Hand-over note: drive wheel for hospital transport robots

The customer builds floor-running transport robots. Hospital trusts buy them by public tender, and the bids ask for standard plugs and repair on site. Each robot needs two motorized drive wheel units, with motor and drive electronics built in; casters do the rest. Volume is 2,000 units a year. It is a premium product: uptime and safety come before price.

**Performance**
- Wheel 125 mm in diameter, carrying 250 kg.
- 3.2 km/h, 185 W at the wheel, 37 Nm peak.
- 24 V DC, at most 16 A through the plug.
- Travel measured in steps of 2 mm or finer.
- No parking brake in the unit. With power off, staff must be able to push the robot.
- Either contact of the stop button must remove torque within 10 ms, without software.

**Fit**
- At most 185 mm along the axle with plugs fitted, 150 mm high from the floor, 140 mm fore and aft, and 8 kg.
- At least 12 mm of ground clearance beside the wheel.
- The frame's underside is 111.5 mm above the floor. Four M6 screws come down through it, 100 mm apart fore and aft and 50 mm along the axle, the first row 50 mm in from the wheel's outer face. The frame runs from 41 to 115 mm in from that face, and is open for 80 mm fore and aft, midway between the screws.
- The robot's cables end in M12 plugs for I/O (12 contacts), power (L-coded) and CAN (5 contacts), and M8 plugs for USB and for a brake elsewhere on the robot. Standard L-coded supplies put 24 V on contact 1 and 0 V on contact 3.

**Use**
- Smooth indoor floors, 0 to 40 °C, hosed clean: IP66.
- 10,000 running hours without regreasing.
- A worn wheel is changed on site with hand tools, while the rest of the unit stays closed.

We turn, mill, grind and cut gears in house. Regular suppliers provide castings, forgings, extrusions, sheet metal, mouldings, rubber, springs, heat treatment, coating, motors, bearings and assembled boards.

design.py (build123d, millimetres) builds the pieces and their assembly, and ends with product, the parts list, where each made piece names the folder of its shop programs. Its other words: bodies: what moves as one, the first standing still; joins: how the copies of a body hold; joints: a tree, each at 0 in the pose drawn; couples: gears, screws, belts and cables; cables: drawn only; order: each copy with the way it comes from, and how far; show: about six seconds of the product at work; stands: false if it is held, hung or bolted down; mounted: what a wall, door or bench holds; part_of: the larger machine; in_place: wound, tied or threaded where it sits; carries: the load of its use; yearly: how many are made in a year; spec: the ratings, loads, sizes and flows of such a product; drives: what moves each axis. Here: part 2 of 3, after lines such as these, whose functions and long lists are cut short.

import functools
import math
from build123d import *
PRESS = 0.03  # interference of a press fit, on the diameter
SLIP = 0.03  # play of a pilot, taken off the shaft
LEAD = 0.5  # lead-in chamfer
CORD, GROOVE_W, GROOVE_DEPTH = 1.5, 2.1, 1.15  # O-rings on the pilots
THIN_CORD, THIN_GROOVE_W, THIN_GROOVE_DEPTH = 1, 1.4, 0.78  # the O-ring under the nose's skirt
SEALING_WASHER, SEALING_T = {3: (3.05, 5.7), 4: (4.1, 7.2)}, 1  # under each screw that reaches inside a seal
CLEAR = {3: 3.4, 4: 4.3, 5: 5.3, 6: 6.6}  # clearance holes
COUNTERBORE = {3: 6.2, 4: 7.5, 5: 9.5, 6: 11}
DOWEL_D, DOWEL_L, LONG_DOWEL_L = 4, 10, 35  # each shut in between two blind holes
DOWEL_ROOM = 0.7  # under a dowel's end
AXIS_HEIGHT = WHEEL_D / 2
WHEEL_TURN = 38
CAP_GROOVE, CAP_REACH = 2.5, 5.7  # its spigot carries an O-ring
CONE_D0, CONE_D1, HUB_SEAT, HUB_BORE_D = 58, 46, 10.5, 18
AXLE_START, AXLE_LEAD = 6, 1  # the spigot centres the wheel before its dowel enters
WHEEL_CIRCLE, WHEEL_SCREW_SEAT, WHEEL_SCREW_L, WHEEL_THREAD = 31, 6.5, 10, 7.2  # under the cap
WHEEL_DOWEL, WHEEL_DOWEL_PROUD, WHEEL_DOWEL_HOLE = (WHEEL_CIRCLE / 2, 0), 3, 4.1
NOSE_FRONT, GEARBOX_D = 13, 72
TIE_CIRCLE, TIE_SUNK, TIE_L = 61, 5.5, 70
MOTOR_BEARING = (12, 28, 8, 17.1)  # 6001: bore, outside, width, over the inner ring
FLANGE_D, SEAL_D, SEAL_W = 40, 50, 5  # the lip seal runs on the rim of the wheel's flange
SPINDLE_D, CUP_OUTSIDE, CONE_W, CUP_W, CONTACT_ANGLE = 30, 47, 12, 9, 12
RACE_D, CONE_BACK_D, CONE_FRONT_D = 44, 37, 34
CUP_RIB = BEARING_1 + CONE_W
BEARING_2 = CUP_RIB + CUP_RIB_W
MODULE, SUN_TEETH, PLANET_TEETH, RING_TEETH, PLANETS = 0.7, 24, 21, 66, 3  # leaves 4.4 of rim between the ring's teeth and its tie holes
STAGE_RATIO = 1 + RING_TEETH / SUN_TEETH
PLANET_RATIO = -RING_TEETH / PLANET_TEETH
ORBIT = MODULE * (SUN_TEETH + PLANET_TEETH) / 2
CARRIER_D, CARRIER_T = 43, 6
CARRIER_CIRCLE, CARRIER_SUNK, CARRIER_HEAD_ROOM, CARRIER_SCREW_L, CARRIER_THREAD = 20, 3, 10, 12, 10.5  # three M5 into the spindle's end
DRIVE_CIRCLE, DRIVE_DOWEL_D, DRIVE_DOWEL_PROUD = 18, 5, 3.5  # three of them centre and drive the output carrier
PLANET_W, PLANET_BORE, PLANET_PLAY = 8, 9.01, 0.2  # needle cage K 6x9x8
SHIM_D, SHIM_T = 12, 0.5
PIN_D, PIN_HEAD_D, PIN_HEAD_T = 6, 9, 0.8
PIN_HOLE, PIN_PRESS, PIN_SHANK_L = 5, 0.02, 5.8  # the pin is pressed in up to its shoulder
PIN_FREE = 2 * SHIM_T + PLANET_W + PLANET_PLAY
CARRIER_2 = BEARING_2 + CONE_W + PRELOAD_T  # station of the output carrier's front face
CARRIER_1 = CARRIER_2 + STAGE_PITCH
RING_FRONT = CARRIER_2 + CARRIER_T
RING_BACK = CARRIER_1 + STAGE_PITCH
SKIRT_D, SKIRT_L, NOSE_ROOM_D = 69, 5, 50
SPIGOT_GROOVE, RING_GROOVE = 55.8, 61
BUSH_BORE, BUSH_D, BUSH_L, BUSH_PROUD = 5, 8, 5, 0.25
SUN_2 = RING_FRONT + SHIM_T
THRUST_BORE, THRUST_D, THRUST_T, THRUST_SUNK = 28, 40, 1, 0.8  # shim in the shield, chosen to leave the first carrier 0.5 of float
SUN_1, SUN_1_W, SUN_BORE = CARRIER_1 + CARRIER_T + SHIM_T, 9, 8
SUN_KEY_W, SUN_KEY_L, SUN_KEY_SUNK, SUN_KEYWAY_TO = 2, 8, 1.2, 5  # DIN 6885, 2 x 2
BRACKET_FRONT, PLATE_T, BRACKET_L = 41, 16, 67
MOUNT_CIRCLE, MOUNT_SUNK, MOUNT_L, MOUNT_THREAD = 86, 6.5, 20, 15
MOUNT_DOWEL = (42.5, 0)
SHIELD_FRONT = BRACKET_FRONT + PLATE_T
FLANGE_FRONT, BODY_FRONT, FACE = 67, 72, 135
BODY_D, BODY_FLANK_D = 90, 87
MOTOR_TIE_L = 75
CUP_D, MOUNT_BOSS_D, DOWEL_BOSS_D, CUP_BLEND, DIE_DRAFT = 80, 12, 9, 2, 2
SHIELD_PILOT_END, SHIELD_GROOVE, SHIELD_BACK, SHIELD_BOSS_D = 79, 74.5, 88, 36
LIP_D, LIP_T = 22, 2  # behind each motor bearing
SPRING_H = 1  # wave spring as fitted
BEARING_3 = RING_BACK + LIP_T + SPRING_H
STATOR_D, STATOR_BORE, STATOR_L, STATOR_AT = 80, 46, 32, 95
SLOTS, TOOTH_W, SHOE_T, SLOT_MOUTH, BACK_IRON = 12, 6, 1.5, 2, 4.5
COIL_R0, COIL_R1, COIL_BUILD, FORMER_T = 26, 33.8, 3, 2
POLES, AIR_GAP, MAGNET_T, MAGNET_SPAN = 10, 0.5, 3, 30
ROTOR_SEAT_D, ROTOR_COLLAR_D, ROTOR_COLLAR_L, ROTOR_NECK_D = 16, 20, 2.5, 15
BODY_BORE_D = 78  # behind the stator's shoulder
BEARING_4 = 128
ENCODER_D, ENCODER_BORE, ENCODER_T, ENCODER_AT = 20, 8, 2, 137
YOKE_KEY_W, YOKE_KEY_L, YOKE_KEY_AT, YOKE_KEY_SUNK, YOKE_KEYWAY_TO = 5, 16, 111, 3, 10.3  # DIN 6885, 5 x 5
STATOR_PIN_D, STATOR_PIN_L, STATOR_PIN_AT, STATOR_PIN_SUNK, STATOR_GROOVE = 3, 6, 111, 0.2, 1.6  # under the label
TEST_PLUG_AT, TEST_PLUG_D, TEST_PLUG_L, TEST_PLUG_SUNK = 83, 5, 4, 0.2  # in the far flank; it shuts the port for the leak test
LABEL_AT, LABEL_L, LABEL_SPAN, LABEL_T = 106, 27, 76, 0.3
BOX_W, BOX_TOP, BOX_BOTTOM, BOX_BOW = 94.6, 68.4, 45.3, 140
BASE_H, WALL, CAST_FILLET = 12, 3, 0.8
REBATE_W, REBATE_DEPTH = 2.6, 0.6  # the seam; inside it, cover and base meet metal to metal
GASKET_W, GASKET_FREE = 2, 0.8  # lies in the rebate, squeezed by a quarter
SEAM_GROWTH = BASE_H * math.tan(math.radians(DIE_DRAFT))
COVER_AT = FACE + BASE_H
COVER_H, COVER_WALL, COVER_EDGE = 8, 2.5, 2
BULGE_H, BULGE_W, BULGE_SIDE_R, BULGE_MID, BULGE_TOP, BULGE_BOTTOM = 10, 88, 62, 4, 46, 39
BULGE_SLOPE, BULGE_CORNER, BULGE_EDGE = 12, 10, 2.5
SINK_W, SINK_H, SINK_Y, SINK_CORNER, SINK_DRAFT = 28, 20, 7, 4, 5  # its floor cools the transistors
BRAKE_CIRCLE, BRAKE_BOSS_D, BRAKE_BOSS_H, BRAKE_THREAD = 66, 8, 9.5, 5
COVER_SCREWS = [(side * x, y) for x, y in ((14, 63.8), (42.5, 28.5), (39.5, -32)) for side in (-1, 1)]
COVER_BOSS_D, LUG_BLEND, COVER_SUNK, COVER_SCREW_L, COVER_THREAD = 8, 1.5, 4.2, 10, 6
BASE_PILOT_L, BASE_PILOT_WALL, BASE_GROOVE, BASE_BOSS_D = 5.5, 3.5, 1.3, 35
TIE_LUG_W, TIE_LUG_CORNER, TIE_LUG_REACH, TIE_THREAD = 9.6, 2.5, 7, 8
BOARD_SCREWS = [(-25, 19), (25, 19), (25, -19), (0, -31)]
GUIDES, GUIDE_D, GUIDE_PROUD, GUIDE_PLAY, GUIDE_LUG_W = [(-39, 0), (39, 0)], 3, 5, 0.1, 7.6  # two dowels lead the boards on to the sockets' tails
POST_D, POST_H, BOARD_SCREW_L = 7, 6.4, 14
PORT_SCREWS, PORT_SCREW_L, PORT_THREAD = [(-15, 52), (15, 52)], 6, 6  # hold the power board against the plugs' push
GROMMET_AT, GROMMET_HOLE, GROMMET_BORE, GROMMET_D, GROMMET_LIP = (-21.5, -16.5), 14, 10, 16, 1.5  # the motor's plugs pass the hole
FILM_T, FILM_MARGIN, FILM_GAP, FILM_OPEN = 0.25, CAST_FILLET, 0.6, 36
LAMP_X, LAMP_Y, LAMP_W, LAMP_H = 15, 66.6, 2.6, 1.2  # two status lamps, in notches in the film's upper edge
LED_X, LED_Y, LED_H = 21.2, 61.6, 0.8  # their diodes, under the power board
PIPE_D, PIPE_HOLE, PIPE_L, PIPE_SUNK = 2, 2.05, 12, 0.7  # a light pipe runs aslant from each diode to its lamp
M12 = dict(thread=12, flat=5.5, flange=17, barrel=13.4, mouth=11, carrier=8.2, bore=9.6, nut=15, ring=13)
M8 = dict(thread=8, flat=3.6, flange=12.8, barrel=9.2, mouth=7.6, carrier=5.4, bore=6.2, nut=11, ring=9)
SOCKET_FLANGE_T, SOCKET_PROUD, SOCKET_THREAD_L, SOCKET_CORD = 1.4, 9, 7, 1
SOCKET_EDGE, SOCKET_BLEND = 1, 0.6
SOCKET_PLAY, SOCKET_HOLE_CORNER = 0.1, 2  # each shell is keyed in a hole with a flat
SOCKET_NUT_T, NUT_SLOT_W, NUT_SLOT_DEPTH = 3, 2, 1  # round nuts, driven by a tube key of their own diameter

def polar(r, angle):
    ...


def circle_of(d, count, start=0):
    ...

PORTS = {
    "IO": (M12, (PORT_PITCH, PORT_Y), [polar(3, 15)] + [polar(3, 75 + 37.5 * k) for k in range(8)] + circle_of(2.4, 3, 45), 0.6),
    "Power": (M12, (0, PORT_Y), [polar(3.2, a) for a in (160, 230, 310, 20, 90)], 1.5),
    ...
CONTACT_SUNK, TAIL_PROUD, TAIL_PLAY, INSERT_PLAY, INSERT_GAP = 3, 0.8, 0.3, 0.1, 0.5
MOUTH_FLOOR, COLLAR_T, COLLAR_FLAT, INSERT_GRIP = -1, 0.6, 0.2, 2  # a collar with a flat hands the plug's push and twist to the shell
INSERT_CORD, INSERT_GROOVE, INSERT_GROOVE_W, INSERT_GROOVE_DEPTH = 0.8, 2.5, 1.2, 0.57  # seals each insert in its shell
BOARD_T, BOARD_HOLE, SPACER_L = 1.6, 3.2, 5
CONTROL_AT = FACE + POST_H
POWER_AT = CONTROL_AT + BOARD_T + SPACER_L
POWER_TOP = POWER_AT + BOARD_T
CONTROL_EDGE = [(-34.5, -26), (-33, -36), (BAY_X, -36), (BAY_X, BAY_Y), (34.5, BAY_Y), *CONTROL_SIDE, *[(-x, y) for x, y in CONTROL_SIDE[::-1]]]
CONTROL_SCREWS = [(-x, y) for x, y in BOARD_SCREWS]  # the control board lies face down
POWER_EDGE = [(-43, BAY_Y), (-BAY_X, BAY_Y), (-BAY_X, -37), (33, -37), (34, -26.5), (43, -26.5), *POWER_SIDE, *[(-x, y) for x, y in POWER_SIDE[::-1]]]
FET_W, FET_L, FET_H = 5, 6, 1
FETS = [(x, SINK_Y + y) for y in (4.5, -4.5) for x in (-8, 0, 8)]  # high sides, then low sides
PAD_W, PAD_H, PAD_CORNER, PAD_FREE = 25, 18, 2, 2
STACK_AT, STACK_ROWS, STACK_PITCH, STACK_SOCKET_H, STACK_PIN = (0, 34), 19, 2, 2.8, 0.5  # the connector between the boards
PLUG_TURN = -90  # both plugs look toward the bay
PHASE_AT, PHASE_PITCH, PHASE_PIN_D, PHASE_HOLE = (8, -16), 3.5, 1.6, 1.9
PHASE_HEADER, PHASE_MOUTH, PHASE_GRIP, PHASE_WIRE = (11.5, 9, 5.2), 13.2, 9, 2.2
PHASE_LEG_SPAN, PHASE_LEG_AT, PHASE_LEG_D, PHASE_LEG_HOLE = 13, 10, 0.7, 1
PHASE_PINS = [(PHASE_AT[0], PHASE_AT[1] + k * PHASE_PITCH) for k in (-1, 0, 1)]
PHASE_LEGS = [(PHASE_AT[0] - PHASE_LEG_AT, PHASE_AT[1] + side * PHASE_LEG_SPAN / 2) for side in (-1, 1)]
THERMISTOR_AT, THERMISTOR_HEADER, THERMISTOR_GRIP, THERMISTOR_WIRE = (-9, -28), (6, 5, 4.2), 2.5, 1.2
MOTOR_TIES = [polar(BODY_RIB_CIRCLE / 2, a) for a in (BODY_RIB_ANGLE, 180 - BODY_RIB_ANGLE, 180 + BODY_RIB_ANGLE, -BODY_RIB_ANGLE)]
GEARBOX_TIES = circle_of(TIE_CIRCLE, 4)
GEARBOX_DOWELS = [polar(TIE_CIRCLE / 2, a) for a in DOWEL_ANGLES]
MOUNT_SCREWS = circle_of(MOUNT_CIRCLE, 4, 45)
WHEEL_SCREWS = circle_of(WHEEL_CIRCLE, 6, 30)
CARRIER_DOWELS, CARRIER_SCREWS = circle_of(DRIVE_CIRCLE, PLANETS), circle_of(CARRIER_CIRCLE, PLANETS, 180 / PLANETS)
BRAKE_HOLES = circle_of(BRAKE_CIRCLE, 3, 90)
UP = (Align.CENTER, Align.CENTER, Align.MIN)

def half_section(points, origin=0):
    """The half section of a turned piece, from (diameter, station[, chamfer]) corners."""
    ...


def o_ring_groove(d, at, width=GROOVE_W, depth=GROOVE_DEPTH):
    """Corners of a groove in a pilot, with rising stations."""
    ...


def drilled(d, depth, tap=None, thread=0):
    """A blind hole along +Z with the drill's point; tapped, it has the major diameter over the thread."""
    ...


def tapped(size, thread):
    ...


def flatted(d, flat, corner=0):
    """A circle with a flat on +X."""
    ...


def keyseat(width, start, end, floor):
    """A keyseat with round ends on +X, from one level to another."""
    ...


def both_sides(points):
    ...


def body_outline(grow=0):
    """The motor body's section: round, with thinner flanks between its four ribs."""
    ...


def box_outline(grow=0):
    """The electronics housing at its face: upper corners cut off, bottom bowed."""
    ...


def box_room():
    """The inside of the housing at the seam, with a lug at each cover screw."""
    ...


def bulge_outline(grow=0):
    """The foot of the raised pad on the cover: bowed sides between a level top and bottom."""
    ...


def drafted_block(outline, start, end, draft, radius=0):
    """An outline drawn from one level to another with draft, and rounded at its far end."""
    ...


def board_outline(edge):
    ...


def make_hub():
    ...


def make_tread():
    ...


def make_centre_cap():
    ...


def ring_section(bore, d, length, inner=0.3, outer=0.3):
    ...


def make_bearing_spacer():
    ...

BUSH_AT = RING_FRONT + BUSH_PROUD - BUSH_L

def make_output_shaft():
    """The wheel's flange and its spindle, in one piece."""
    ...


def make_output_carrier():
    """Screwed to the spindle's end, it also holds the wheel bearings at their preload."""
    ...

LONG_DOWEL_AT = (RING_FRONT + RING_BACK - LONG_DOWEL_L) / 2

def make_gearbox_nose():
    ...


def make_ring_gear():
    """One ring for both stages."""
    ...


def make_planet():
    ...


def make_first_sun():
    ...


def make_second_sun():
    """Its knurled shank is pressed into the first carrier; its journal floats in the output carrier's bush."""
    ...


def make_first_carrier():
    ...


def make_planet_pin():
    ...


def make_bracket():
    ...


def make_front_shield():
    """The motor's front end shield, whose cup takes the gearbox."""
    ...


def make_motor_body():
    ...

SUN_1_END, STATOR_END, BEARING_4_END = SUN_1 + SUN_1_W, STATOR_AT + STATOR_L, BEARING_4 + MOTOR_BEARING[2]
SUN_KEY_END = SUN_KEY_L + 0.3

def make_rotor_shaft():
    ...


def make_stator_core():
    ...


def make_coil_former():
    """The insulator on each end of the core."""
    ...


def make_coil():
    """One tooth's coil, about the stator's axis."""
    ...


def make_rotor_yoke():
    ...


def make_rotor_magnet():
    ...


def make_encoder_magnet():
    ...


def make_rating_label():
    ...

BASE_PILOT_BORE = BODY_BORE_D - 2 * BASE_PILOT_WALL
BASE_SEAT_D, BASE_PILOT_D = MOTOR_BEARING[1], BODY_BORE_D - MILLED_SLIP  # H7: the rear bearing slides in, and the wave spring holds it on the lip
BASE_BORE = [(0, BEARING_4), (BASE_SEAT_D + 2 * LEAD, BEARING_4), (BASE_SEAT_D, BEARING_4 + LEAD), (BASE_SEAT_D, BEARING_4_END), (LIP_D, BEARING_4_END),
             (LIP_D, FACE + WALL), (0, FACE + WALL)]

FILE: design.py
BASE_PILOT = [(BASE_PILOT_BORE + 0.6, -BASE_PILOT_L), (BASE_PILOT_D, -BASE_PILOT_L, 0.8), *o_ring_groove(BASE_PILOT_D, -BASE_GROOVE - GROOVE_W), (BASE_PILOT_D, 0),
              (BASE_PILOT_BORE, 0)]


def post(d, height):
    """A cast boss that is d across at its tip."""
    with BuildPart() as boss:
        Cone(d / 2 + height * math.tan(math.radians(DIE_DRAFT + 1)), d / 2, height, align=UP)
    return boss.part


def sink_outline(grow=0):
    with BuildSketch() as outline:
        with Locations((0, SINK_Y)):
            RectangleRounded(SINK_W + 2 * grow, SINK_H + 2 * grow, SINK_CORNER + grow)
    return outline.sketch


def socket_hole(size):
    return flatted(size["thread"] + SOCKET_PLAY, size["flat"] + SOCKET_PLAY / 2, SOCKET_HOLE_CORNER)


def lamp_axis(side):
    """From a lamp in the face toward its diode."""
    return Plane((side * LAMP_X, LAMP_Y, 0), z_dir=(side * (LED_X - LAMP_X), LED_Y - LAMP_Y, POWER_AT - LED_H - FACE))


def base_shell():
    """The tray with its bosses, without the pilot and the holes."""
    with BuildSketch() as lugs:
        for spots, width in ((MOTOR_TIES, TIE_LUG_W), (GUIDES, GUIDE_LUG_W)):
            for x, y in spots:
                reach = TIE_LUG_REACH * (y > 0)  # the upper ones run on into the cover screws' lugs
                inner, outer = abs(x) - width / 2, BOX_W / 2
                with Locations((math.copysign(inner + outer, x) / 2, y + reach / 2)):
                    RectangleRounded(outer - inner, width + reach, TIE_LUG_CORNER)
    with BuildPart() as shell:
        add(drafted_block(box_outline(SEAM_GROWTH), BASE_H, 0, DIE_DRAFT, CAST_FILLET))
        add(drafted_block(box_room(), BASE_H, WALL, DIE_DRAFT + 1, CAST_FILLET), mode=Mode.SUBTRACT)
        extrude(Plane.XY.offset(WALL) * lugs.sketch, BASE_H - WALL, dir=(0, 0, 1), taper=DIE_DRAFT + 1)
        with Locations(*[(x, y, WALL) for x, y in BOARD_SCREWS]):
            add(post(POST_D, POST_H - WALL))
        with Locations(*[(x, y, WALL) for x, y in PORT_SCREWS]):
            add(post(POST_D, POWER_AT - FACE - WALL))
        add(post(BASE_BOSS_D, FACE - BEARING_4), rotation=(180, 0, 0))
    return shell.part


def make_electronics_base():
    """The motor's rear end shield, and the tray for the boards."""
    with BuildPart() as base:
        add(base_shell())
        revolve(half_section(BASE_PILOT), Axis.Z)
        revolve(half_section(BASE_BORE, FACE), Axis.Z, mode=Mode.SUBTRACT)
        with BuildSketch(Plane.XY.offset(BASE_H - REBATE_DEPTH)):
            add(box_outline(WALL))
            add(box_outline(SEAM_GROWTH - REBATE_W), mode=Mode.SUBTRACT)
        extrude(amount=REBATE_DEPTH, dir=(0, 0, 1), mode=Mode.SUBTRACT)
        with BuildSketch():
            for size, spot, _, _ in PORTS.values():
                with Locations(spot):
                    add(socket_hole(size))
        extrude(amount=WALL, dir=(0, 0, 1), mode=Mode.SUBTRACT)
        with Locations(*[lamp_axis(side).offset(-PIPE_D) for side in (-1, 1)]):
            Cylinder(PIPE_HOLE / 2, PIPE_D + PIPE_SUNK + PIPE_L, align=UP, mode=Mode.SUBTRACT)
        with Locations(*[(x, y, BASE_H) for x, y in GUIDES]):
            add(drilled(GUIDE_D, DOWEL_L - GUIDE_PROUD + DOWEL_ROOM), rotation=(180, 0, 0), mode=Mode.SUBTRACT)
        with Locations(GROMMET_AT):
            Cylinder(GROMMET_HOLE / 2, WALL, align=UP, mode=Mode.SUBTRACT)
        with Locations(*MOTOR_TIES):
            add(tapped(4, TIE_THREAD), mode=Mode.SUBTRACT)
        with Locations(*BOARD_SCREWS):
            Cylinder(1.5, POST_H, align=UP, mode=Mode.SUBTRACT)
        with Locations(*[(x, y, BASE_H) for x, y in COVER_SCREWS]):
            add(tapped(3, COVER_THREAD), rotation=(180, 0, 0), mode=Mode.SUBTRACT)
        with Locations(*[(x, y, POWER_AT - FACE) for x, y in PORT_SCREWS]):
            add(tapped(3, PORT_THREAD), rotation=(180, 0, 0), mode=Mode.SUBTRACT)
    return base.part


SINK_FACE = POWER_TOP + FET_H + 0.8 * PAD_FREE - COVER_AT
COVER_BACK = COVER_H + BULGE_H


def cover_shell():
    """The cover as cast."""
    floor = COVER_H - COVER_WALL
    with BuildPart() as shell:
        add(drafted_block(box_outline(SEAM_GROWTH), 0, COVER_H, DIE_DRAFT, COVER_EDGE))
        add(drafted_block(bulge_outline(), COVER_H, COVER_BACK, BULGE_SLOPE, BULGE_EDGE))
        fillet(shell.faces().filter_by(Plane.XY).filter_by_position(Axis.Z, COVER_H - 0.1, COVER_H + 0.1)[0].inner_wires()[0].edges(), CAST_FILLET)
        add(drafted_block(box_room(), 0, floor, DIE_DRAFT + 1, CAST_FILLET), mode=Mode.SUBTRACT)
        add(drafted_block(bulge_outline(-COVER_WALL), floor, floor + BULGE_H, BULGE_SLOPE, CAST_FILLET), mode=Mode.SUBTRACT)
        add(drafted_block(sink_outline(COVER_WALL), COVER_BACK, SINK_FACE, SINK_DRAFT, CAST_FILLET))
        add(drafted_block(sink_outline(), COVER_BACK, SINK_FACE + WALL, SINK_DRAFT, 2 * CAST_FILLET), mode=Mode.SUBTRACT)
        with Locations(*[(x, y, COVER_BACK - COVER_WALL) for x, y in BRAKE_HOLES]):
            add(post(BRAKE_BOSS_D, BRAKE_BOSS_H - COVER_WALL), rotation=(180, 0, 0))
    return shell.part


def make_rear_cover():
    with BuildPart() as cover:
        add(cover_shell())
        with Locations(*COVER_SCREWS):
            Cylinder(CLEAR[3] / 2, COVER_H, align=UP, mode=Mode.SUBTRACT)
        with Locations(*[(x, y, COVER_H - COVER_SUNK) for x, y in COVER_SCREWS]):
            Cylinder(COUNTERBORE[3] / 2, COVER_BACK, align=UP, mode=Mode.SUBTRACT)
        with Locations(*[(x, y, COVER_BACK) for x, y in BRAKE_HOLES]):
            add(tapped(4, BRAKE_THREAD), rotation=(180, 0, 0), mode=Mode.SUBTRACT)
    return cover.part


GASKET_OUT, GASKET_IN = (SEAM_GROWTH - (REBATE_W + side * GASKET_W) / 2 for side in (-1, 1))


def make_cover_gasket():
    with BuildPart() as gasket:
        with BuildSketch():
            add(box_outline(GASKET_OUT))
            add(box_outline(GASKET_IN), mode=Mode.SUBTRACT)
        extrude(amount=GASKET_FREE, dir=(0, 0, 1))
    return gasket.part


def make_face_film():
    with BuildPart() as film:
        with BuildSketch():
            add(box_outline(-FILM_MARGIN))
            add(body_outline(FILM_GAP), mode=Mode.SUBTRACT)
            with Locations((0, -BOX_BOTTOM)):
                Rectangle(FILM_OPEN, BOX_BOTTOM, mode=Mode.SUBTRACT)
            for size, spot, _, _ in PORTS.values():
                with Locations(spot):
                    Circle(size["flange"] / 2 + 0.1, mode=Mode.SUBTRACT)
            with Locations(*both_sides([(LAMP_X, BOX_TOP - FILM_MARGIN)])):
                Rectangle(LAMP_W, 2 * LAMP_H, mode=Mode.SUBTRACT)
        extrude(amount=FILM_T, dir=(0, 0, 1))
    return film.part


def make_thermal_pad():
    with BuildPart() as pad:
        with BuildSketch():
            RectangleRounded(PAD_W, PAD_H, PAD_CORNER)
        extrude(amount=PAD_FREE)
    return pad.part


def make_control_board():
    with BuildPart() as board:
        with BuildSketch():
            add(board_outline(CONTROL_EDGE))
            with Locations(*CONTROL_SCREWS):
                Circle(BOARD_HOLE / 2, mode=Mode.SUBTRACT)
        extrude(amount=BOARD_T, dir=(0, 0, 1))
    return board.part


def make_power_board():
    with BuildPart() as board:
        with BuildSketch():
            add(board_outline(POWER_EDGE))
            for spots, d in ((BOARD_SCREWS + PORT_SCREWS, BOARD_HOLE), (GUIDES, GUIDE_D + GUIDE_PLAY), (PHASE_PINS, PHASE_HOLE), (PHASE_LEGS, PHASE_LEG_HOLE)):
                with Locations(*spots):
                    Circle(d / 2, mode=Mode.SUBTRACT)
            for _, (x, y), contacts, d in PORTS.values():
                with Locations(*[(x + u, y + v) for u, v in contacts]):
                    Circle((d + TAIL_PLAY) / 2, mode=Mode.SUBTRACT)
        extrude(amount=BOARD_T, dir=(0, 0, 1))
    return board.part


# ================================================================ bought parts
def make_turned(section):
    with BuildPart() as part:
        revolve(half_section(section), Axis.Z)
    return part.part


def make_plain_ring(bore, d, length):
    return make_turned([(bore, 0), (d, 0), (d, length), (bore, length)])


def make_inner_ring(bearing):
    bore, _, width, land = bearing
    return make_turned([(bore, 0, 0.3), (land, 0), (land, width), (bore, width, 0.3)])


def make_outer_ring(bearing):
    """With its balls and seals, which stand back from the faces."""
    _, d, width, land = bearing
    rim = d - (d - land) / 3
    return make_turned([(land + 0.1, 0.3), (rim, 0.3), (rim, 0), (d, 0, 0.3), (d, width, 0.3), (rim, width), (rim, width - 0.3), (land + 0.1, width - 0.3)])


def race_d(depth):
    """The wheel bearing's outer raceway, so far in from its wide end."""
    return RACE_D - 2 * depth * math.tan(math.radians(CONTACT_ANGLE))


def make_wheel_inner_ring():
    """The cone with its rollers and cage. Its narrow end is at z = 0, its back toward +Z."""
    cage, back = race_d(0) - 0.1, CONE_W - 1.5
    return make_turned([(SPINDLE_D, 0, 0.3), (CONE_FRONT_D, 0), (CONE_FRONT_D, 0.3), (race_d(CUP_W - 0.3) - 0.1, 0.3), (cage, CUP_W), (cage, back), (CONE_BACK_D, back), (CONE_BACK_D, CONE_W),
                        (SPINDLE_D, CONE_W, 0.3)])


def make_wheel_outer_ring():
    return make_turned([(race_d(CUP_W), 0), (CUP_OUTSIDE, 0, 0.3), (CUP_OUTSIDE, CUP_W, 0.3), (race_d(0), CUP_W)])


def make_lip_seal():
    bore, skin = FLANGE_D, 1.2
    return make_turned([(bore + 1, 0), (SEAL_D, 0), (SEAL_D, SEAL_W, 0.3), (SEAL_D - 2 * skin, SEAL_W), (SEAL_D - 2 * skin, skin), (bore + 3.6, skin), (bore + 3.6, SEAL_W - 0.7),
                        (bore + 1.2, SEAL_W - 0.7), (bore - 0.2, SEAL_W - 1.4), (bore - 0.2, SEAL_W - 1.9), (bore + 1, skin + 0.4)])


def make_wave_spring():
    return make_plain_ring(LIP_D + 1, MOTOR_BEARING[1] - 0.4, SPRING_H)


def make_o_ring(bore, cord):
    with BuildPart() as ring:
        Torus((bore + cord) / 2, cord / 2)
    return ring.part


def make_sun_key():
    """Form AB: its square end is at z = 0, its underside at x = 0."""
    with BuildPart() as key:
        add(keyseat(SUN_KEY_W, -SUN_KEY_W, SUN_KEY_L, 0))
        split(bisect_by=Plane.XY)
    return key.part


def make_yoke_key():
    """Form A, round at both ends."""
    return keyseat(YOKE_KEY_W, 0, YOKE_KEY_L, 0)


def make_cap_screw(size, length):
    head, socket = {3: (5.5, 2.5), 4: (7, 3), 5: (8.5, 4), 6: (10, 5)}[size]
    with BuildPart() as screw:
        revolve(half_section([(0, -length), (size, -length, size / 10), (size, 0), (head, 0), (head, size, size / 12), (0, size)]), Axis.Z)
        with BuildSketch(Plane.XY.offset(size)):
            RegularPolygon(socket / 2, 6, major_radius=False)
        extrude(amount=-0.55 * size, mode=Mode.SUBTRACT)
    return screw.part


def make_button_screw(size, length):
    """ISO 7380."""
    head, height, socket = 1.9 * size, 0.55 * size, {3: 2, 5: 3}[size]
    with BuildPart() as screw:
        revolve(half_section([(0, -length), (size, -length, size / 10), (size, 0), (head, 0), (head, height / 4), (0.8 * head, 0.75 * height), (head / 2, height), (0, height)]), Axis.Z)
        with BuildSketch(Plane.XY.offset(height)):
            RegularPolygon(socket / 2, 6, major_radius=False)
        extrude(amount=-0.65 * height, mode=Mode.SUBTRACT)
    return screw.part


def make_test_plug():
    """ISO 4026."""
    with BuildPart() as plug:
        revolve(half_section([(0, -TEST_PLUG_L), (TEST_PLUG_D, -TEST_PLUG_L, 0.6), (TEST_PLUG_D, 0, 0.3), (0, 0)]), Axis.Z)
        with BuildSketch():
            RegularPolygon(TEST_PLUG_D / 4, 6, major_radius=False)
        extrude(amount=-TEST_PLUG_L / 2, mode=Mode.SUBTRACT)
    return plug.part


def make_dowel(d, length):
    return make_turned([(0, 0), (d, 0, d / 10), (d, length, d / 10), (0, length)])


def make_light_pipe():
    return make_turned([(0, 0), (PIPE_D, 0), (PIPE_D, PIPE_L), (0, PIPE_L)])


def make_grommet():
    return make_turned([(GROMMET_BORE, -GROMMET_LIP, 0.5), (GROMMET_D, -GROMMET_LIP, 0.5), (GROMMET_D, 0), (GROMMET_HOLE, 0), (GROMMET_HOLE, WALL), (GROMMET_D, WALL),
                        (GROMMET_D, WALL + GROMMET_LIP, 0.5), (GROMMET_BORE, WALL + GROMMET_LIP, 0.5)])


def make_socket_shell(size):
    """Its flange lies on z = 0, with a groove for the O-ring."""
    groove, seat = (size["ring"] - 0.1, size["ring"] + 2.6 * SOCKET_CORD), MOUTH_FLOOR + COLLAR_T
    with BuildPart() as shell:
        revolve(half_section([(size["mouth"], -SOCKET_PROUD), (size["barrel"], -SOCKET_PROUD, 0.3), (size["barrel"], -SOCKET_FLANGE_T), (size["flange"], -SOCKET_FLANGE_T), (size["flange"], 0),
                              (groove[1], 0), (groove[1], -0.8 * SOCKET_CORD), (groove[0], -0.8 * SOCKET_CORD), (groove[0], 0), (size["thread"], 0), (size["thread"], SOCKET_THREAD_L, LEAD),
                              (size["bore"], SOCKET_THREAD_L), (size["bore"], seat + 0.3), (size["bore"] + 0.3, seat), (size["bore"] + 0.3, MOUTH_FLOOR), (size["mouth"], MOUTH_FLOOR)]), Axis.Z)
        for d, radius in ((size["flange"], SOCKET_EDGE), (size["barrel"], SOCKET_BLEND)):
            fillet(shell.edges().filter_by(GeomType.CIRCLE).sort_by_distance((-d / 2, 0, -SOCKET_FLANGE_T))[0], radius)
        extrude(Plane.XY.offset(MOUTH_FLOOR) * flatted(size["mouth"], size["bore"] / 2 + COLLAR_FLAT), COLLAR_T, dir=(0, 0, 1), mode=Mode.SUBTRACT)
        with Locations((size["flat"], 0)):
            Box(size["thread"], size["thread"], SOCKET_THREAD_L, align=(Align.MIN, Align.CENTER, Align.MIN), mode=Mode.SUBTRACT)
    return shell.part


def make_socket_nut(size):
    with BuildPart() as nut:
        revolve(half_section(ring_section(size["thread"], size["nut"], SOCKET_NUT_T, 0.1)), Axis.Z)
        with Locations((0, 0, SOCKET_NUT_T - NUT_SLOT_DEPTH)), PolarLocations(0, 2, angular_range=180):
            Box(size["nut"], NUT_SLOT_W, NUT_SLOT_DEPTH, align=UP, mode=Mode.SUBTRACT)
    return nut.part


def make_socket_insert(port):
    """The contact carrier with its coding. It is pressed into its shell from the front, and ends short of the power board."""
    size, _, contacts, d = PORTS[port]
    tip, end = 0.6 - SOCKET_PROUD, POWER_AT - INSERT_GAP - FACE
    carrier, body, grip = size["bore"] - INSERT_PLAY if port == "Power" else size["carrier"], size["bore"] - INSERT_PLAY, size["bore"] + PRESS
    with BuildPart() as insert:
        groove = o_ring_groove(body, INSERT_GROOVE, INSERT_GROOVE_W, INSERT_GROOVE_DEPTH)
        revolve(half_section([(0, tip), (carrier - 0.1, tip, 0.3), (carrier - 0.1, MOUTH_FLOOR), (grip, MOUTH_FLOOR), (grip, INSERT_GRIP), (body, INSERT_GRIP + 0.2), *groove, (body, end, 0.3),
                              (0, end)]), Axis.Z)
        extrude(Plane.XY.offset(MOUTH_FLOOR) * flatted(size["mouth"] - INSERT_PLAY, size["bore"] / 2 + COLLAR_FLAT - SLIP), COLLAR_T, dir=(0, 0, 1))
        with Locations(*[(u, v, tip) for u, v in contacts]):
            Cylinder(d / 2, end - tip, align=UP, mode=Mode.SUBTRACT)
        if size is M12:
            with BuildSketch(Plane.XY.offset(tip)):
                if port == "Power":
                    with Locations(*[Location((0, 0), a) for a in (90, 195, 270, 345)]):
                        Rectangle(carrier, 0.7, align=(Align.MIN, Align.CENTER))
                    with Locations(contacts[-1]):
                        RectangleRounded(3.4, 3.8, 0.8)
                else:
                    with Locations(polar(carrier / 2 - 0.3, 45)):
                        Circle(0.75)
            extrude(amount=SOCKET_PROUD - 2.5, mode=Mode.SUBTRACT)
    return insert.part


def make_contact(d, sunk=CONTACT_SUNK):
    tip, end = sunk - SOCKET_PROUD, POWER_TOP + TAIL_PROUD - FACE
    return make_turned([(0, tip), (d, tip, d / 4), (d, end, d / 4), (0, end)])


def make_block(width, length, height):
    with BuildPart() as block:
        Box(width, length, height, align=UP)
    return block.part


def make_board_header():
    with BuildPart() as header:
        with Locations((0, 0, STACK_SOCKET_H)):
            Box(STACK_ROWS * STACK_PITCH, 2 * STACK_PITCH, SPACER_L - STACK_SOCKET_H, align=UP)
        with Locations((0, 0, STACK_PIN)), GridLocations(STACK_PITCH, STACK_PITCH, STACK_ROWS, 2):
            Box(STACK_PIN, STACK_PIN, STACK_SOCKET_H - STACK_PIN, align=UP)
    return header.part


def make_board_socket():
    with BuildPart() as socket:
        Box(STACK_ROWS * STACK_PITCH, 2 * STACK_PITCH, STACK_SOCKET_H, align=UP)
        with GridLocations(STACK_PITCH, STACK_PITCH, STACK_ROWS, 2):
            Box(STACK_PIN, STACK_PIN, STACK_SOCKET_H, align=UP, mode=Mode.SUBTRACT)
    return socket.part


def plug_outline(width, height):
    """A keyed plug's section: one corner is cut off."""
    with BuildSketch(Plane.XZ) as outline:
        Rectangle(width, height)
        chamfer(outline.vertices().sort_by_distance((width, height, 0))[0], height / 3)
    return outline.sketch


def make_header(width, length, height):
    """A right-angle board socket whose mouth looks toward -Y."""
    with BuildPart() as header:
        Box(width, length, height, align=UP)
        extrude(Pos(0, -length / 2, height / 2) * plug_outline(width - 1.2, height - 1.2), length - 2, dir=(0, 1, 0), mode=Mode.SUBTRACT)
    return header.part


def make_phase_header():
    """Its three pins leave the body's back and bend down into the board; two legs hold the body."""
    width, length, height = PHASE_HEADER
    foot, row = -BOARD_T - TAIL_PROUD, PHASE_MOUTH - length / 2
    with BuildPart() as header:
        add(make_header(*PHASE_HEADER))
        with Locations((0, row, foot)), GridLocations(PHASE_PITCH, 1, 3, 1):
            Cylinder(PHASE_PIN_D / 2, height / 2 - foot, align=UP)
        with Locations((0, length / 2, height / 2)), GridLocations(PHASE_PITCH, 1, 3, 1):
            Box(PHASE_PIN_D + 0.2, row - length / 2 + PHASE_PIN_D, PHASE_PIN_D, align=(Align.CENTER, Align.MIN, Align.CENTER))
        with Locations((0, row - PHASE_LEG_AT, 0)), GridLocations(PHASE_LEG_SPAN, 1, 2, 1):
            Box(PHASE_LEG_SPAN - width + 0.2, 2 * PHASE_LEG_HOLE, height / 2, align=UP)
            Cylinder(PHASE_LEG_D / 2, -foot, align=(Align.CENTER, Align.CENTER, Align.MAX))
    return header.part


def make_plug(width, length, height, grip):
    with BuildPart() as plug:
        extrude(Pos(0, -length / 2, height / 2) * plug_outline(width - 1.2 + PRESS, height - 1.2 + PRESS), length - 2, dir=(0, 1, 0))
        with Locations((0, -(length + grip) / 2, 0.2)):
            Box(width, grip, height - 0.2, align=UP)
    return plug.part


# ================================================================ assembly
def at(station, spot=(0, 0), turn=0):
    """A piece's place: its Z along the wheel's axis, at that station."""
    return Location(Plane((0, station, AXIS_HEIGHT), x_dir=(-1, 0, 0), z_dir=(0, 1, 0))) * Pos(*spot) * Rot(Z=turn)


def point(station, spot=(0, 0)):
    return [-spot[0], station, AXIS_HEIGHT + spot[1]]


FLIP = Rot(0, 180, 0)
CARRIER_1_TURN = WHEEL_TURN * STAGE_RATIO
ROTOR_TURN = CARRIER_1_TURN * STAGE_RATIO
# For each planet, second stage first: the station of its carrier's back, its place, its own angle.
PLANET_PLACES = [(carrier + CARRIER_T, spot, turn * (1 + PLANET_RATIO) + 360 * k / PLANETS)
                 for carrier, turn in ((CARRIER_2, WHEEL_TURN), (CARRIER_1, CARRIER_1_TURN)) for k, spot in enumerate(circle_of(2 * ORBIT, PLANETS, turn))]
LARGE_PORTS, SMALL_PORTS = ([spot for size, spot, _, _ in PORTS.values() if size is kind] for kind in (M12, M8))
PHASE_BODY = (PHASE_AT[0] - PHASE_MOUTH + PHASE_HEADER[1] / 2, PHASE_AT[1])


def contact_places(port):
    _, (x, y), contacts, _ = PORTS[port]
    return [at(FACE, (x + u, y + v)) for u, v in contacts]


def pilot_ring(d, cord=CORD, depth=GROOVE_DEPTH):
    return make_o_ring(d - 2 * depth - SLIP - 0.2, cord)


if __name__ == "__main__":
    planet, planet_pin, cage, shim = make_planet(), make_planet_pin(), make_plain_ring(PIN_D + 0.02, PLANET_BORE - 0.02, PLANET_W - 0.2), make_plain_ring(PIN_D + 0.1, SHIM_D, SHIM_T)

    wheel_inner, wheel_outer, motor_inner, motor_outer = make_wheel_inner_ring(), make_wheel_outer_ring(), make_inner_ring(MOTOR_BEARING), make_outer_ring(MOTOR_BEARING)
    wheel_screw, carrier_screw, drive_dowel = make_cap_screw(5, WHEEL_SCREW_L), make_button_screw(5, CARRIER_SCREW_L), make_dowel(DRIVE_DOWEL_D, DOWEL_L)
    guide, light_pipe = make_dowel(GUIDE_D, DOWEL_L), make_light_pipe()
    coil, former, magnet, dowel = make_coil(), make_coil_former(), make_rotor_magnet(), make_dowel(DOWEL_D, LONG_DOWEL_L)
    tie_washer, cover_washer, port_screw = make_plain_ring(*SEALING_WASHER[4], SEALING_T), make_plain_ring(*SEALING_WASHER[3], SEALING_T), make_button_screw(3, PORT_SCREW_L)
    gearbox_tie, motor_tie, mount_screw = make_cap_screw(4, TIE_L), make_cap_screw(4, MOTOR_TIE_L), make_cap_screw(6, MOUNT_L)
    cover_screw, board_screw, board_spacer = make_cap_screw(3, COVER_SCREW_L), make_cap_screw(3, BOARD_SCREW_L), make_plain_ring(BOARD_HOLE, 6, SPACER_L)
    large_shell, small_shell, large_nut, small_nut = make_socket_shell(M12), make_socket_shell(M8), make_socket_nut(M12), make_socket_nut(M8)
    large_ring, small_ring = make_o_ring(M12["ring"], SOCKET_CORD), make_o_ring(M8["ring"], SOCKET_CORD)
    large_seal, small_seal = (make_o_ring(size["bore"] - INSERT_PLAY - 2 * INSERT_GROOVE_DEPTH - 0.1, INSERT_CORD) for size in (M12, M8))
    contact, transistor = {port: make_contact(PORTS[port][3]) for port in PORTS}, make_block(FET_W, FET_L, FET_H)
    assembly = Compound(children=[
        at(BRACKET_FRONT) * make_bracket(),  # Bracket-1
        *[at(BRACKET_FRONT + MOUNT_SUNK, spot) * FLIP * mount_screw for spot in MOUNT_SCREWS],  # Bracket screw
        at(SHIELD_FRONT - DOWEL_L / 2, MOUNT_DOWEL) * make_dowel(DOWEL_D, DOWEL_L),  # Bracket dowel-1
        at(0, turn=WHEEL_TURN) * make_hub(),  # Hub-1
        at(0, turn=WHEEL_TURN) * make_tread(),  # Tread-1
        at(0) * make_centre_cap(),  # Centre cap-1
        at(CAP_GROOVE + GROOVE_W / 2) * pilot_ring(HUB_BORE_D),  # Cap O-ring-1
        *[at(WHEEL_SCREW_SEAT, turn=WHEEL_TURN) * Pos(*spot) * FLIP * wheel_screw for spot in WHEEL_SCREWS],  # Wheel screw
        at(HUB_SEAT - WHEEL_DOWEL_PROUD, turn=WHEEL_TURN) * Pos(*WHEEL_DOWEL) * make_dowel(DOWEL_D, DOWEL_L),  # Wheel dowel-1
        at(AXLE_START, turn=WHEEL_TURN) * make_output_shaft(),  # Output shaft-1
        at(CARRIER_2, turn=WHEEL_TURN) * make_output_carrier(),  # Output carrier-1
        *[at(RING_FRONT - CARRIER_SUNK, turn=WHEEL_TURN) * Pos(*spot) * carrier_screw for spot in CARRIER_SCREWS],  # Carrier screw
        *[at(CARRIER_2 + DRIVE_DOWEL_PROUD - DOWEL_L, turn=WHEEL_TURN) * Pos(*spot) * drive_dowel for spot in CARRIER_DOWELS],  # Carrier dowel
        at(BUSH_AT) * make_plain_ring(BUSH_BORE, BUSH_D + PRESS, BUSH_L),  # Pilot bush-1
        *[place * wheel_inner for place in (at(CUP_RIB) * FLIP, at(BEARING_2))],  # Wheel bearing inner ring
        *[place * wheel_outer for place in (at(CUP_RIB) * FLIP, at(BEARING_2))],  # Wheel bearing outer ring
        at(CARRIER_2) * FLIP * make_bearing_spacer(),  # Bearing spacer-1
        at(NOSE_FRONT) * make_lip_seal(),  # Lip seal-1
        at(NOSE_FRONT) * make_gearbox_nose(),  # Gearbox nose-1
        at(RING_FRONT) * make_ring_gear(),  # Ring gear-1
        at(RING_GROOVE + GROOVE_W / 2) * pilot_ring(GEARBOX_D),  # Gearbox O-ring-1
        at(SPIGOT_GROOVE + THIN_GROOVE_W / 2) * pilot_ring(SKIRT_D, THIN_CORD, THIN_GROOVE_DEPTH),  # Nose O-ring-1
        *[at(NOSE_FRONT + TIE_SUNK - SEALING_T, spot) * tie_washer for spot in GEARBOX_TIES],  # M4 sealing washer
        *[at(NOSE_FRONT + TIE_SUNK - SEALING_T, spot) * FLIP * gearbox_tie for spot in GEARBOX_TIES],  # Gearbox tie screw
        *[at(LONG_DOWEL_AT, spot) * dowel for spot in GEARBOX_DOWELS],  # Gearbox dowel
        *[at(back + SHIM_T + PLANET_PLAY / 2, spot, turn) * planet for back, spot, turn in PLANET_PLACES],  # Planet
        *[at(back + SHIM_T + PLANET_PLAY / 2 + 0.1, spot) * cage for back, spot, _ in PLANET_PLACES],  # Needle cage
        *[at(back - PIN_SHANK_L, spot) * planet_pin for back, spot, _ in PLANET_PLACES],  # Planet pin
        *[at(back + lift, spot) * shim for back, spot, _ in PLANET_PLACES for lift in (0, PIN_FREE - SHIM_T)],  # Thrust washer
        at(SUN_2, turn=CARRIER_1_TURN) * make_second_sun(),  # Second sun-1
        at(CARRIER_1, turn=CARRIER_1_TURN) * make_first_carrier(),  # First carrier-1
        at(RING_BACK + THRUST_SUNK - THRUST_T) * make_plain_ring(THRUST_BORE, THRUST_D, THRUST_T),  # Thrust shim-1
        at(SUN_1, turn=ROTOR_TURN) * make_first_sun(),  # First sun-1
        at(SUN_1 + SUN_KEY_END - SUN_KEY_L, turn=ROTOR_TURN) * Pos(SUN_BORE / 2 - SUN_KEY_SUNK, 0) * make_sun_key(),  # Sun key-1
        at(SHIELD_FRONT) * make_front_shield(),  # Front shield-1
        at(SHIELD_GROOVE + GROOVE_W / 2) * pilot_ring(STATOR_D),  # Shield O-ring-1
        at(BODY_FRONT) * make_motor_body(),  # Motor body-1
        at(LABEL_AT) * make_rating_label(),  # Rating label-1
        at(STATOR_PIN_AT, (0, STATOR_PIN_SUNK - BODY_D / 2)) * Rot(X=-90) * make_dowel(STATOR_PIN_D, STATOR_PIN_L),  # Stator pin-1
        at(TEST_PLUG_AT, (TEST_PLUG_SUNK - BODY_FLANK_D / 2, 0)) * Rot(Y=-90) * make_test_plug(),  # Test plug-1
        *[at(FLANGE_FRONT, spot) * FLIP * motor_tie for spot in MOTOR_TIES],  # Motor tie screw
        at(STATOR_AT) * make_stator_core(),  # Stator core-1
        *[at(station) * former for station in (STATOR_AT - FORMER_T, STATOR_END)],  # Coil former
        *[at(STATOR_AT, turn=360 * k / SLOTS) * coil for k in range(SLOTS)],  # Coil
        at(SUN_1, turn=ROTOR_TURN) * make_rotor_shaft(),  # Rotor shaft-1
        at(YOKE_KEY_AT, turn=ROTOR_TURN) * Pos(ROTOR_SEAT_D / 2 - YOKE_KEY_SUNK, 0) * make_yoke_key(),  # Yoke key-1
        at(STATOR_AT, turn=ROTOR_TURN) * make_rotor_yoke(),  # Rotor yoke-1
        *[at(STATOR_AT, turn=ROTOR_TURN + 360 * k / POLES) * magnet for k in range(POLES)],  # Rotor magnet
        *[at(station) * motor_inner for station in (BEARING_3, BEARING_4)],  # Motor bearing inner ring
        *[at(station) * motor_outer for station in (BEARING_3, BEARING_4)],  # Motor bearing outer ring
        at(BEARING_3 - SPRING_H) * make_wave_spring(),  # Wave spring-1
        at(ENCODER_AT, turn=ROTOR_TURN) * make_encoder_magnet(),  # Encoder magnet-1
        at(FACE) * make_electronics_base(),  # Electronics base-1
        at(FACE - BASE_GROOVE - GROOVE_W / 2) * pilot_ring(BODY_BORE_D),  # Base O-ring-1
        at(FACE - FILM_T) * make_face_film(),  # Face film-1
        at(FACE, GROMMET_AT) * make_grommet(),  # Grommet-1
        *[at(FACE) * lamp_axis(side).offset(PIPE_SUNK).location * light_pipe for side in (-1, 1)],  # Light pipe
        *[at(COVER_AT + GUIDE_PROUD - DOWEL_L, spot) * guide for spot in GUIDES],  # Guide dowel
        *[at(FACE, spot) * large_shell for spot in LARGE_PORTS],  # M12 shell
        *[at(FACE, spot) * small_shell for spot in SMALL_PORTS],  # M8 shell
        *[at(FACE - 0.4 * SOCKET_CORD, spot) * large_ring for spot in LARGE_PORTS],  # M12 O-ring
        *[at(FACE - 0.4 * SOCKET_CORD, spot) * small_ring for spot in SMALL_PORTS],  # M8 O-ring
        *[at(FACE + WALL, spot) * large_nut for spot in LARGE_PORTS],  # M12 nut
        *[at(FACE + WALL, spot) * small_nut for spot in SMALL_PORTS],  # M8 nut
        at(FACE, PORTS["IO"][1]) * make_socket_insert("IO"),  # IO socket-1
        at(FACE, PORTS["Power"][1]) * make_socket_insert("Power"),  # Power socket-1
        at(FACE, PORTS["CAN"][1]) * make_socket_insert("CAN"),  # CAN socket-1
        at(FACE, PORTS["USB"][1]) * make_socket_insert("USB"),  # USB socket-1
        at(FACE, PORTS["Brake"][1]) * make_socket_insert("Brake"),  # Brake socket-1
        *[at(FACE + INSERT_GROOVE + INSERT_GROOVE_W / 2, spot) * large_seal for spot in LARGE_PORTS],  # M12 insert O-ring
        *[at(FACE + INSERT_GROOVE + INSERT_GROOVE_W / 2, spot) * small_seal for spot in SMALL_PORTS],  # M8 insert O-ring
        *[place * contact["IO"] for place in contact_places("IO")],  # IO contact
        *[place * contact["Power"] for place in contact_places("Power")[:-1]],  # Power contact
        contact_places("Power")[-1] * make_contact(PORTS["Power"][3], 1),  # Earth pin-1
        *[place * contact["CAN"] for place in contact_places("CAN")],  # CAN contact
        *[place * contact["USB"] for place in contact_places("USB")],  # USB contact
        *[place * contact["Brake"] for place in contact_places("Brake")],  # Brake contact
        at(CONTROL_AT + BOARD_T) * FLIP * make_control_board(),  # Control board-1
        *[at(CONTROL_AT + BOARD_T, spot) * board_spacer for spot in BOARD_SCREWS],  # Board spacer
        at(CONTROL_AT + BOARD_T, STACK_AT) * make_board_socket(),  # Board socket-1
        at(CONTROL_AT + BOARD_T, STACK_AT) * make_board_header(),  # Board header-1
        at(POWER_AT) * make_power_board(),  # Power board-1
        *[at(POWER_TOP, spot) * board_screw for spot in BOARD_SCREWS],  # Board screw
        *[at(POWER_TOP, spot) * port_screw for spot in PORT_SCREWS],  # Port screw
        *[at(POWER_TOP, spot) * transistor for spot in FETS],  # Transistor
        at(POWER_TOP, PHASE_BODY, PLUG_TURN) * make_phase_header(),  # Phase header-1
        at(POWER_TOP, PHASE_BODY, PLUG_TURN) * make_plug(*PHASE_HEADER, PHASE_GRIP),  # Phase plug-1
        at(POWER_TOP, THERMISTOR_AT, PLUG_TURN) * make_header(*THERMISTOR_HEADER),  # Thermistor header-1
        at(POWER_TOP, THERMISTOR_AT, PLUG_TURN) * make_plug(*THERMISTOR_HEADER, THERMISTOR_GRIP),  # Thermistor plug-1
        at(POWER_TOP + FET_H, (0, SINK_Y)) * make_thermal_pad(),  # Thermal pad-1
        at(COVER_AT - (REBATE_DEPTH + GASKET_FREE) / 2) * make_cover_gasket(),  # Cover gasket-1
        at(COVER_AT) * make_rear_cover(),  # Rear cover-1
        *[at(COVER_AT + COVER_H - COVER_SUNK, spot) * cover_washer for spot in COVER_SCREWS],  # M3 sealing washer
        *[at(COVER_AT + COVER_H - COVER_SUNK + SEALING_T, spot) * cover_screw for spot in COVER_SCREWS],  # Cover screw
    ])


# ================================================================ product
def copies(name, *numbers):
    return [f"{name}-{n}" for n in numbers]


def first(name, count):
    return copies(name, *range(1, count + 1))


def made(name, material, finish):
    return {name: {"folder": name.lower().replace(" ", "_"), "material": material, "finish": finish}}


def bought(name, what, finish=None, material=None, grams=None, **more):
    given = {"finish": finish, "material": material, "grams": grams}
    return {name: {"bought": what, **{key: value for key, value in given.items() if value}, **more}}


def socket_thread(size, male):
    return [{"male": male, "d": size["thread"], "pitch": 1, "from": [0, 0, SOCKET_THREAD_L if male else 0], "to": [0, 0, 0 if male else SOCKET_NUT_T]}]


STATOR_KIT = "stator of a frameless brushless motor 80 x 32, 12 slots, 24 V 185 W, 1 Nm at 1900 rpm, 2.9 Nm peak, with thermistor and locating groove"
ROTOR_KIT = "rotor of a frameless brushless motor 45 x 32, 10 poles, bore 16 with keyway"
TAPER_BEARING = "tapered roller bearing 32906, 30x47x12"
SOCKETS = {"IO": "M12 A-coded socket insert, 12 contacts, for soldering", "Power": "M12 L-coded socket insert, 4 contacts and earth, 16 A 63 V, for soldering",
           "CAN": "M12 A-coded socket insert, 5 contacts, 4 A, for soldering", "USB": "M8 socket insert, 4 contacts, shielded, for soldering",
           "Brake": "M8 socket insert, 4 contacts, 3 A, for soldering"}
SOCKET_CONTACTS = {port: first(f"{port} contact", len(contacts)) for port, (_, _, contacts, _) in PORTS.items()}
SOCKET_CONTACTS["Power"][-1] = "Earth pin-1"
SHELLS = first("M12 shell", 3) + first("M8 shell", 2)
STATOR = ["Stator core-1", *first("Coil former", 2), *first("Coil", SLOTS)]
ROTOR = ["Rotor yoke-1", *first("Rotor magnet", POLES)]
FRONT, REAR, AXIS, BELOW, NEAR, FAR = [0, -1, 0], [0, 1, 0], [0, 1, 0], [0, 0, -1], [-1, 0, 0], [1, 0, 0]


def put(names, way=None, travel=30):
    return {"put": names if isinstance(names, list) else [names], **({"from": way, "travel": travel} if way else {})}


def way(place):
    """Along a place's Z."""
    return [round(v, 4) for v in Plane(place).z_dir]


def motor_bearing(n):
    return [f"Motor bearing inner ring-{n}", f"Motor bearing outer ring-{n}"]


def planet_steps(carrier, numbers):
    """The pins stand on their heads in a nest and take their parts one by one; then the carrier is pressed down to their shoulders."""
    return [put(copies("Planet pin", *numbers)), put(copies("Thrust washer", *[2 * n for n in numbers]), FRONT, 20), put(copies("Needle cage", *numbers), FRONT, 20),
            put(copies("Planet", *numbers), FRONT, 20), put(copies("Thrust washer", *[2 * n - 1 for n in numbers]), FRONT, 15), put(carrier, FRONT, 15)]


def socket_group(port, shell):
    kind, n = shell.split(" shell-")
    return {"group": f"{port} port", "steps": [put([f"{port} socket-1", *SOCKET_CONTACTS[port]]), put(f"{kind} insert O-ring-{n}", REAR, 20), put(shell, REAR, 30),
                                               put(f"{kind} O-ring-{n}", REAR, 20)]}


def lead(d, finish, shift, end, height):
    """From the winding's rear end, through the grommet and past both boards, into its plug."""
    through = (GROMMET_AT[0] + shift[0], GROMMET_AT[1] + shift[1])
    return {"d": d, "finish": finish, "through": [["frame", point(STATOR_END + FORMER_T + COIL_BUILD, through), REAR], ["frame", point(FACE + WALL + GROMMET_LIP, through), REAR],
                                                  ["frame", point(POWER_TOP + height / 2, end), NEAR]]}


PHASE_END = PHASE_AT[0] - PHASE_MOUTH - PHASE_GRIP
THERMISTOR_END = THERMISTOR_AT[0] - THERMISTOR_HEADER[1] / 2 - THERMISTOR_GRIP

product = {
    "name": "Safety wheel drive 125, 14:1, without brake",
    "yearly": 2000,
    "part_of": "mobile robot",
    "stands": False,
    "mounted": ["Bracket-1"],
    "pieces": {
        **made("Bracket", "ductile iron", "#9c9c9e paint"),
        **made("Hub", "ductile iron", "#c3c6c9 paint"),
        **made("Tread", "TPU", "#ee9638 plastic"),
        **made("Centre cap", "aluminium 6061-T6", "#c3c6c9 paint"),
        **made("Output shaft", "alloy steel 42CrMo4", "steel"),
        **made("Output carrier", "alloy steel 42CrMo4", "steel"),
        **made("Bearing spacer", "free-cutting steel 11SMnPb30", "steel"),
        **made("Gearbox nose", "steel C45", "blackened steel"),
        **made("Ring gear", "alloy steel 42CrMo4", "steel"),
        **made("Planet", "case-hardening steel 16MnCr5", "steel"),
        **made("Planet pin", "bearing steel 100Cr6", "steel"),
        **made("Second sun", "case-hardening steel 16MnCr5", "steel"),
        **made("First carrier", "alloy steel 42CrMo4", "steel"),
        **made("First sun", "case-hardening steel 16MnCr5", "steel"),
        **made("Front shield", "aluminium A356", "aluminium"),
        **made("Motor body", "aluminium 6063-T6", "#4e4e4e paint"),
        **made("Rotor shaft", "alloy steel 42CrMo4", "steel"),
        **made("Electronics base", "aluminium A380", "#c6c7c6 paint"),
        **made("Rear cover", "aluminium A380", "#c6c7c6 paint"),
        **made("Face film", "PET", "#e59a38 plastic"),
        **made("Cover gasket", "rubber NBR", "black rubber"),
        **made("Thermal pad", "silicone", "#8fa6c8 plastic"),  # ceramic-filled gap pad of 3 W/mK
        **made("Control board", "FR4", "green"),
        **made("Power board", "FR4", "green"),
        # Every screw and panel nut goes on with medium threadlocker
        **bought("Bracket screw", f"ISO4762 M6x{MOUNT_L}"),
        **bought("Wheel screw", f"ISO4762 M5x{WHEEL_SCREW_L}"),
        **bought("Carrier screw", f"ISO7380 M5x{CARRIER_SCREW_L}"),
        **bought("Test plug", f"ISO4026 M{TEST_PLUG_D}x{TEST_PLUG_L}", "blackened steel"),
        **bought("Gearbox tie screw", f"ISO4762 M4x{TIE_L}", "blackened steel"),
        **bought("Motor tie screw", f"ISO4762 M4x{MOTOR_TIE_L}"),
        **bought("Board screw", f"ISO4762 M3x{BOARD_SCREW_L}"),
        **bought("Cover screw", f"ISO4762 M3x{COVER_SCREW_L}"),
        **bought("Port screw", f"ISO7380 M3x{PORT_SCREW_L}"),
        **bought("Bracket dowel", f"ISO2338 {DOWEL_D}x{DOWEL_L}"),
        **bought("Gearbox dowel", f"ISO2338 {DOWEL_D}x{LONG_DOWEL_L}"),
        **bought("Wheel dowel", f"ISO2338 {DOWEL_D}x{DOWEL_L}"),
        **bought("Carrier dowel", f"ISO2338 {DRIVE_DOWEL_D}x{DOWEL_L}"),
        **bought("Guide dowel", f"ISO2338 {GUIDE_D}x{DOWEL_L}"),
        **bought("Stator pin", f"ISO2338 {STATOR_PIN_D}x{STATOR_PIN_L}"),
        **bought("Wheel bearing inner ring", TAPER_BEARING, "steel", "bearing steel", 48),
        **bought("Wheel bearing outer ring", TAPER_BEARING, "steel", "bearing steel", 25),
        **bought("Motor bearing inner ring", "BEARING 6001"),
        **bought("Motor bearing outer ring", "BEARING 6001"),
        **bought("Cap O-ring", "ORING 15x1.5"),
        **bought("Nose O-ring", "ORING 67x1"),
        **bought("Gearbox O-ring", "ORING 69x1.5"),
        **bought("Shield O-ring", "ORING 77x1.5"),
        **bought("Base O-ring", "ORING 75x1.5"),
        **bought("M12 O-ring", "ORING 13x1"),
        **bought("M8 O-ring", "ORING 9x1"),
        **bought("M12 insert O-ring", "ORING 8x0.8"),
        **bought("M8 insert O-ring", "ORING 4.8x0.8"),
        **bought("M4 sealing washer", "bonded sealing washer for M4, 4.1x7.2x1, steel with an NBR lip", "blackened steel", "steel", 0.2),
        **bought("M3 sealing washer", "bonded sealing washer for M3, 3.05x5.7x1, steel with an NBR lip", "zinc steel", "steel", 0.1),
        **bought("Yoke key", "parallel key DIN 6885 A 5x5x16", "steel", "steel", 3),
        **bought("Sun key", "parallel key DIN 6885 AB 2x2x8", "steel", "steel", 0.25),
        **bought("Pilot bush", "sintered bronze bush 5x8x5", "bronze", "sintered bronze", 1),
        **bought("Lip seal", "radial shaft seal 40x50x5 NBR", "black rubber", "rubber NBR", 6),
        **bought("Thrust shim", "hardened shim washer DIN 988 28x40x1", "steel", "spring steel", 5),
        **bought("Needle cage", "needle roller cage K 6x9x8", "steel", "bearing steel", 1),
        **bought("Thrust washer", "hardened shim washer DIN 988 6x12x0.5", "steel", "spring steel", 0.3),
        **bought("Wave spring", "wave spring washer for a 28 mm bearing, free height 2.5, 60 N at 1.0", "blackened steel", "spring steel", 0.6),
        **bought("Stator core", STATOR_KIT, "steel", "electrical steel", 505),
        **bought("Coil former", STATOR_KIT, "white plastic", "PA6-GF30", 5),
        **bought("Coil", STATOR_KIT, "copper", "copper", 17),
        **bought("Rotor yoke", ROTOR_KIT, "steel", "steel", 248),
        **bought("Rotor magnet", ROTOR_KIT, "chrome", "neodymium magnet", 8),
        **bought("Encoder magnet", "ring magnet 20x8x2 with a flat in its bore, 10 poles on its face", "dark grey plastic", "neodymium magnet", 3),
        **bought("Rating label", "self-adhesive polyester label 60 x 27", "#d8d8d6 plastic", "PET", 0.5),
        **bought("Grommet", "slit rubber grommet 10 x 14 for a 3 mm wall", "black rubber", "rubber NBR", 0.8),
        **bought("Light pipe", "round light pipe 2 x 12", "clear", "PC", 0.05),
        **bought("M12 shell", "M12 panel socket shell, front mounting, IP67", "chrome", "nickel-plated brass", 6, inside="black plastic", threads=socket_thread(M12, True)),
        **bought("M8 shell", "M8 panel socket shell, front mounting, IP67", "chrome", "nickel-plated brass", 3, inside="black plastic", threads=socket_thread(M8, True)),
        **bought("M12 nut", "slotted round panel nut M12x1, 15 across", "chrome", "nickel-plated brass", 1.4, threads=socket_thread(M12, False)),
        **bought("M8 nut", "slotted round panel nut M8x1, 11 across", "chrome", "nickel-plated brass", 0.9, threads=socket_thread(M8, False)),
        **{name: piece for port, what in SOCKETS.items() for name, piece in
           {**bought(f"{port} socket", what, "black plastic", "PA6-GF30", 1.5), **bought(f"{port} contact", what, "brass", "brass")}.items()},
        **bought("Earth pin", SOCKETS["Power"], "brass", "brass", 0.3),
        **bought("Board spacer", "brass spacer 3.2x6x5, for soldering", "brass", "brass", 0.8),
        **bought("Board header", "board-to-board pin header, 2 x 19 ways, 2 mm pitch, 5 mm stack", "black plastic", "PA6-GF30", 0.7),
        **bought("Board socket", "board-to-board socket strip, 2 x 19 ways, 2 mm pitch, 5 mm stack", "black plastic", "PA6-GF30", 0.8),
        **bought("Transistor", "power MOSFET CSD18540Q5B, 60 V 100 A", "black plastic", "epoxy", 0.1),
        **bought("Phase header", "MR30PW-M right-angle board header, 3 ways, 30 A peak", "yellow plastic", "PA6", 1.5),
        **bought("Phase plug", "MR30 cable plug, 3 ways, 30 A peak", "yellow plastic", "PA6", 1.5),
        **bought("Thermistor header", "JST GH right-angle board header, 2 ways", "white plastic", "PA6", 0.2),
        **bought("Thermistor plug", "JST GH cable plug, 2 ways", "white plastic", "PA6", 0.1),
    },
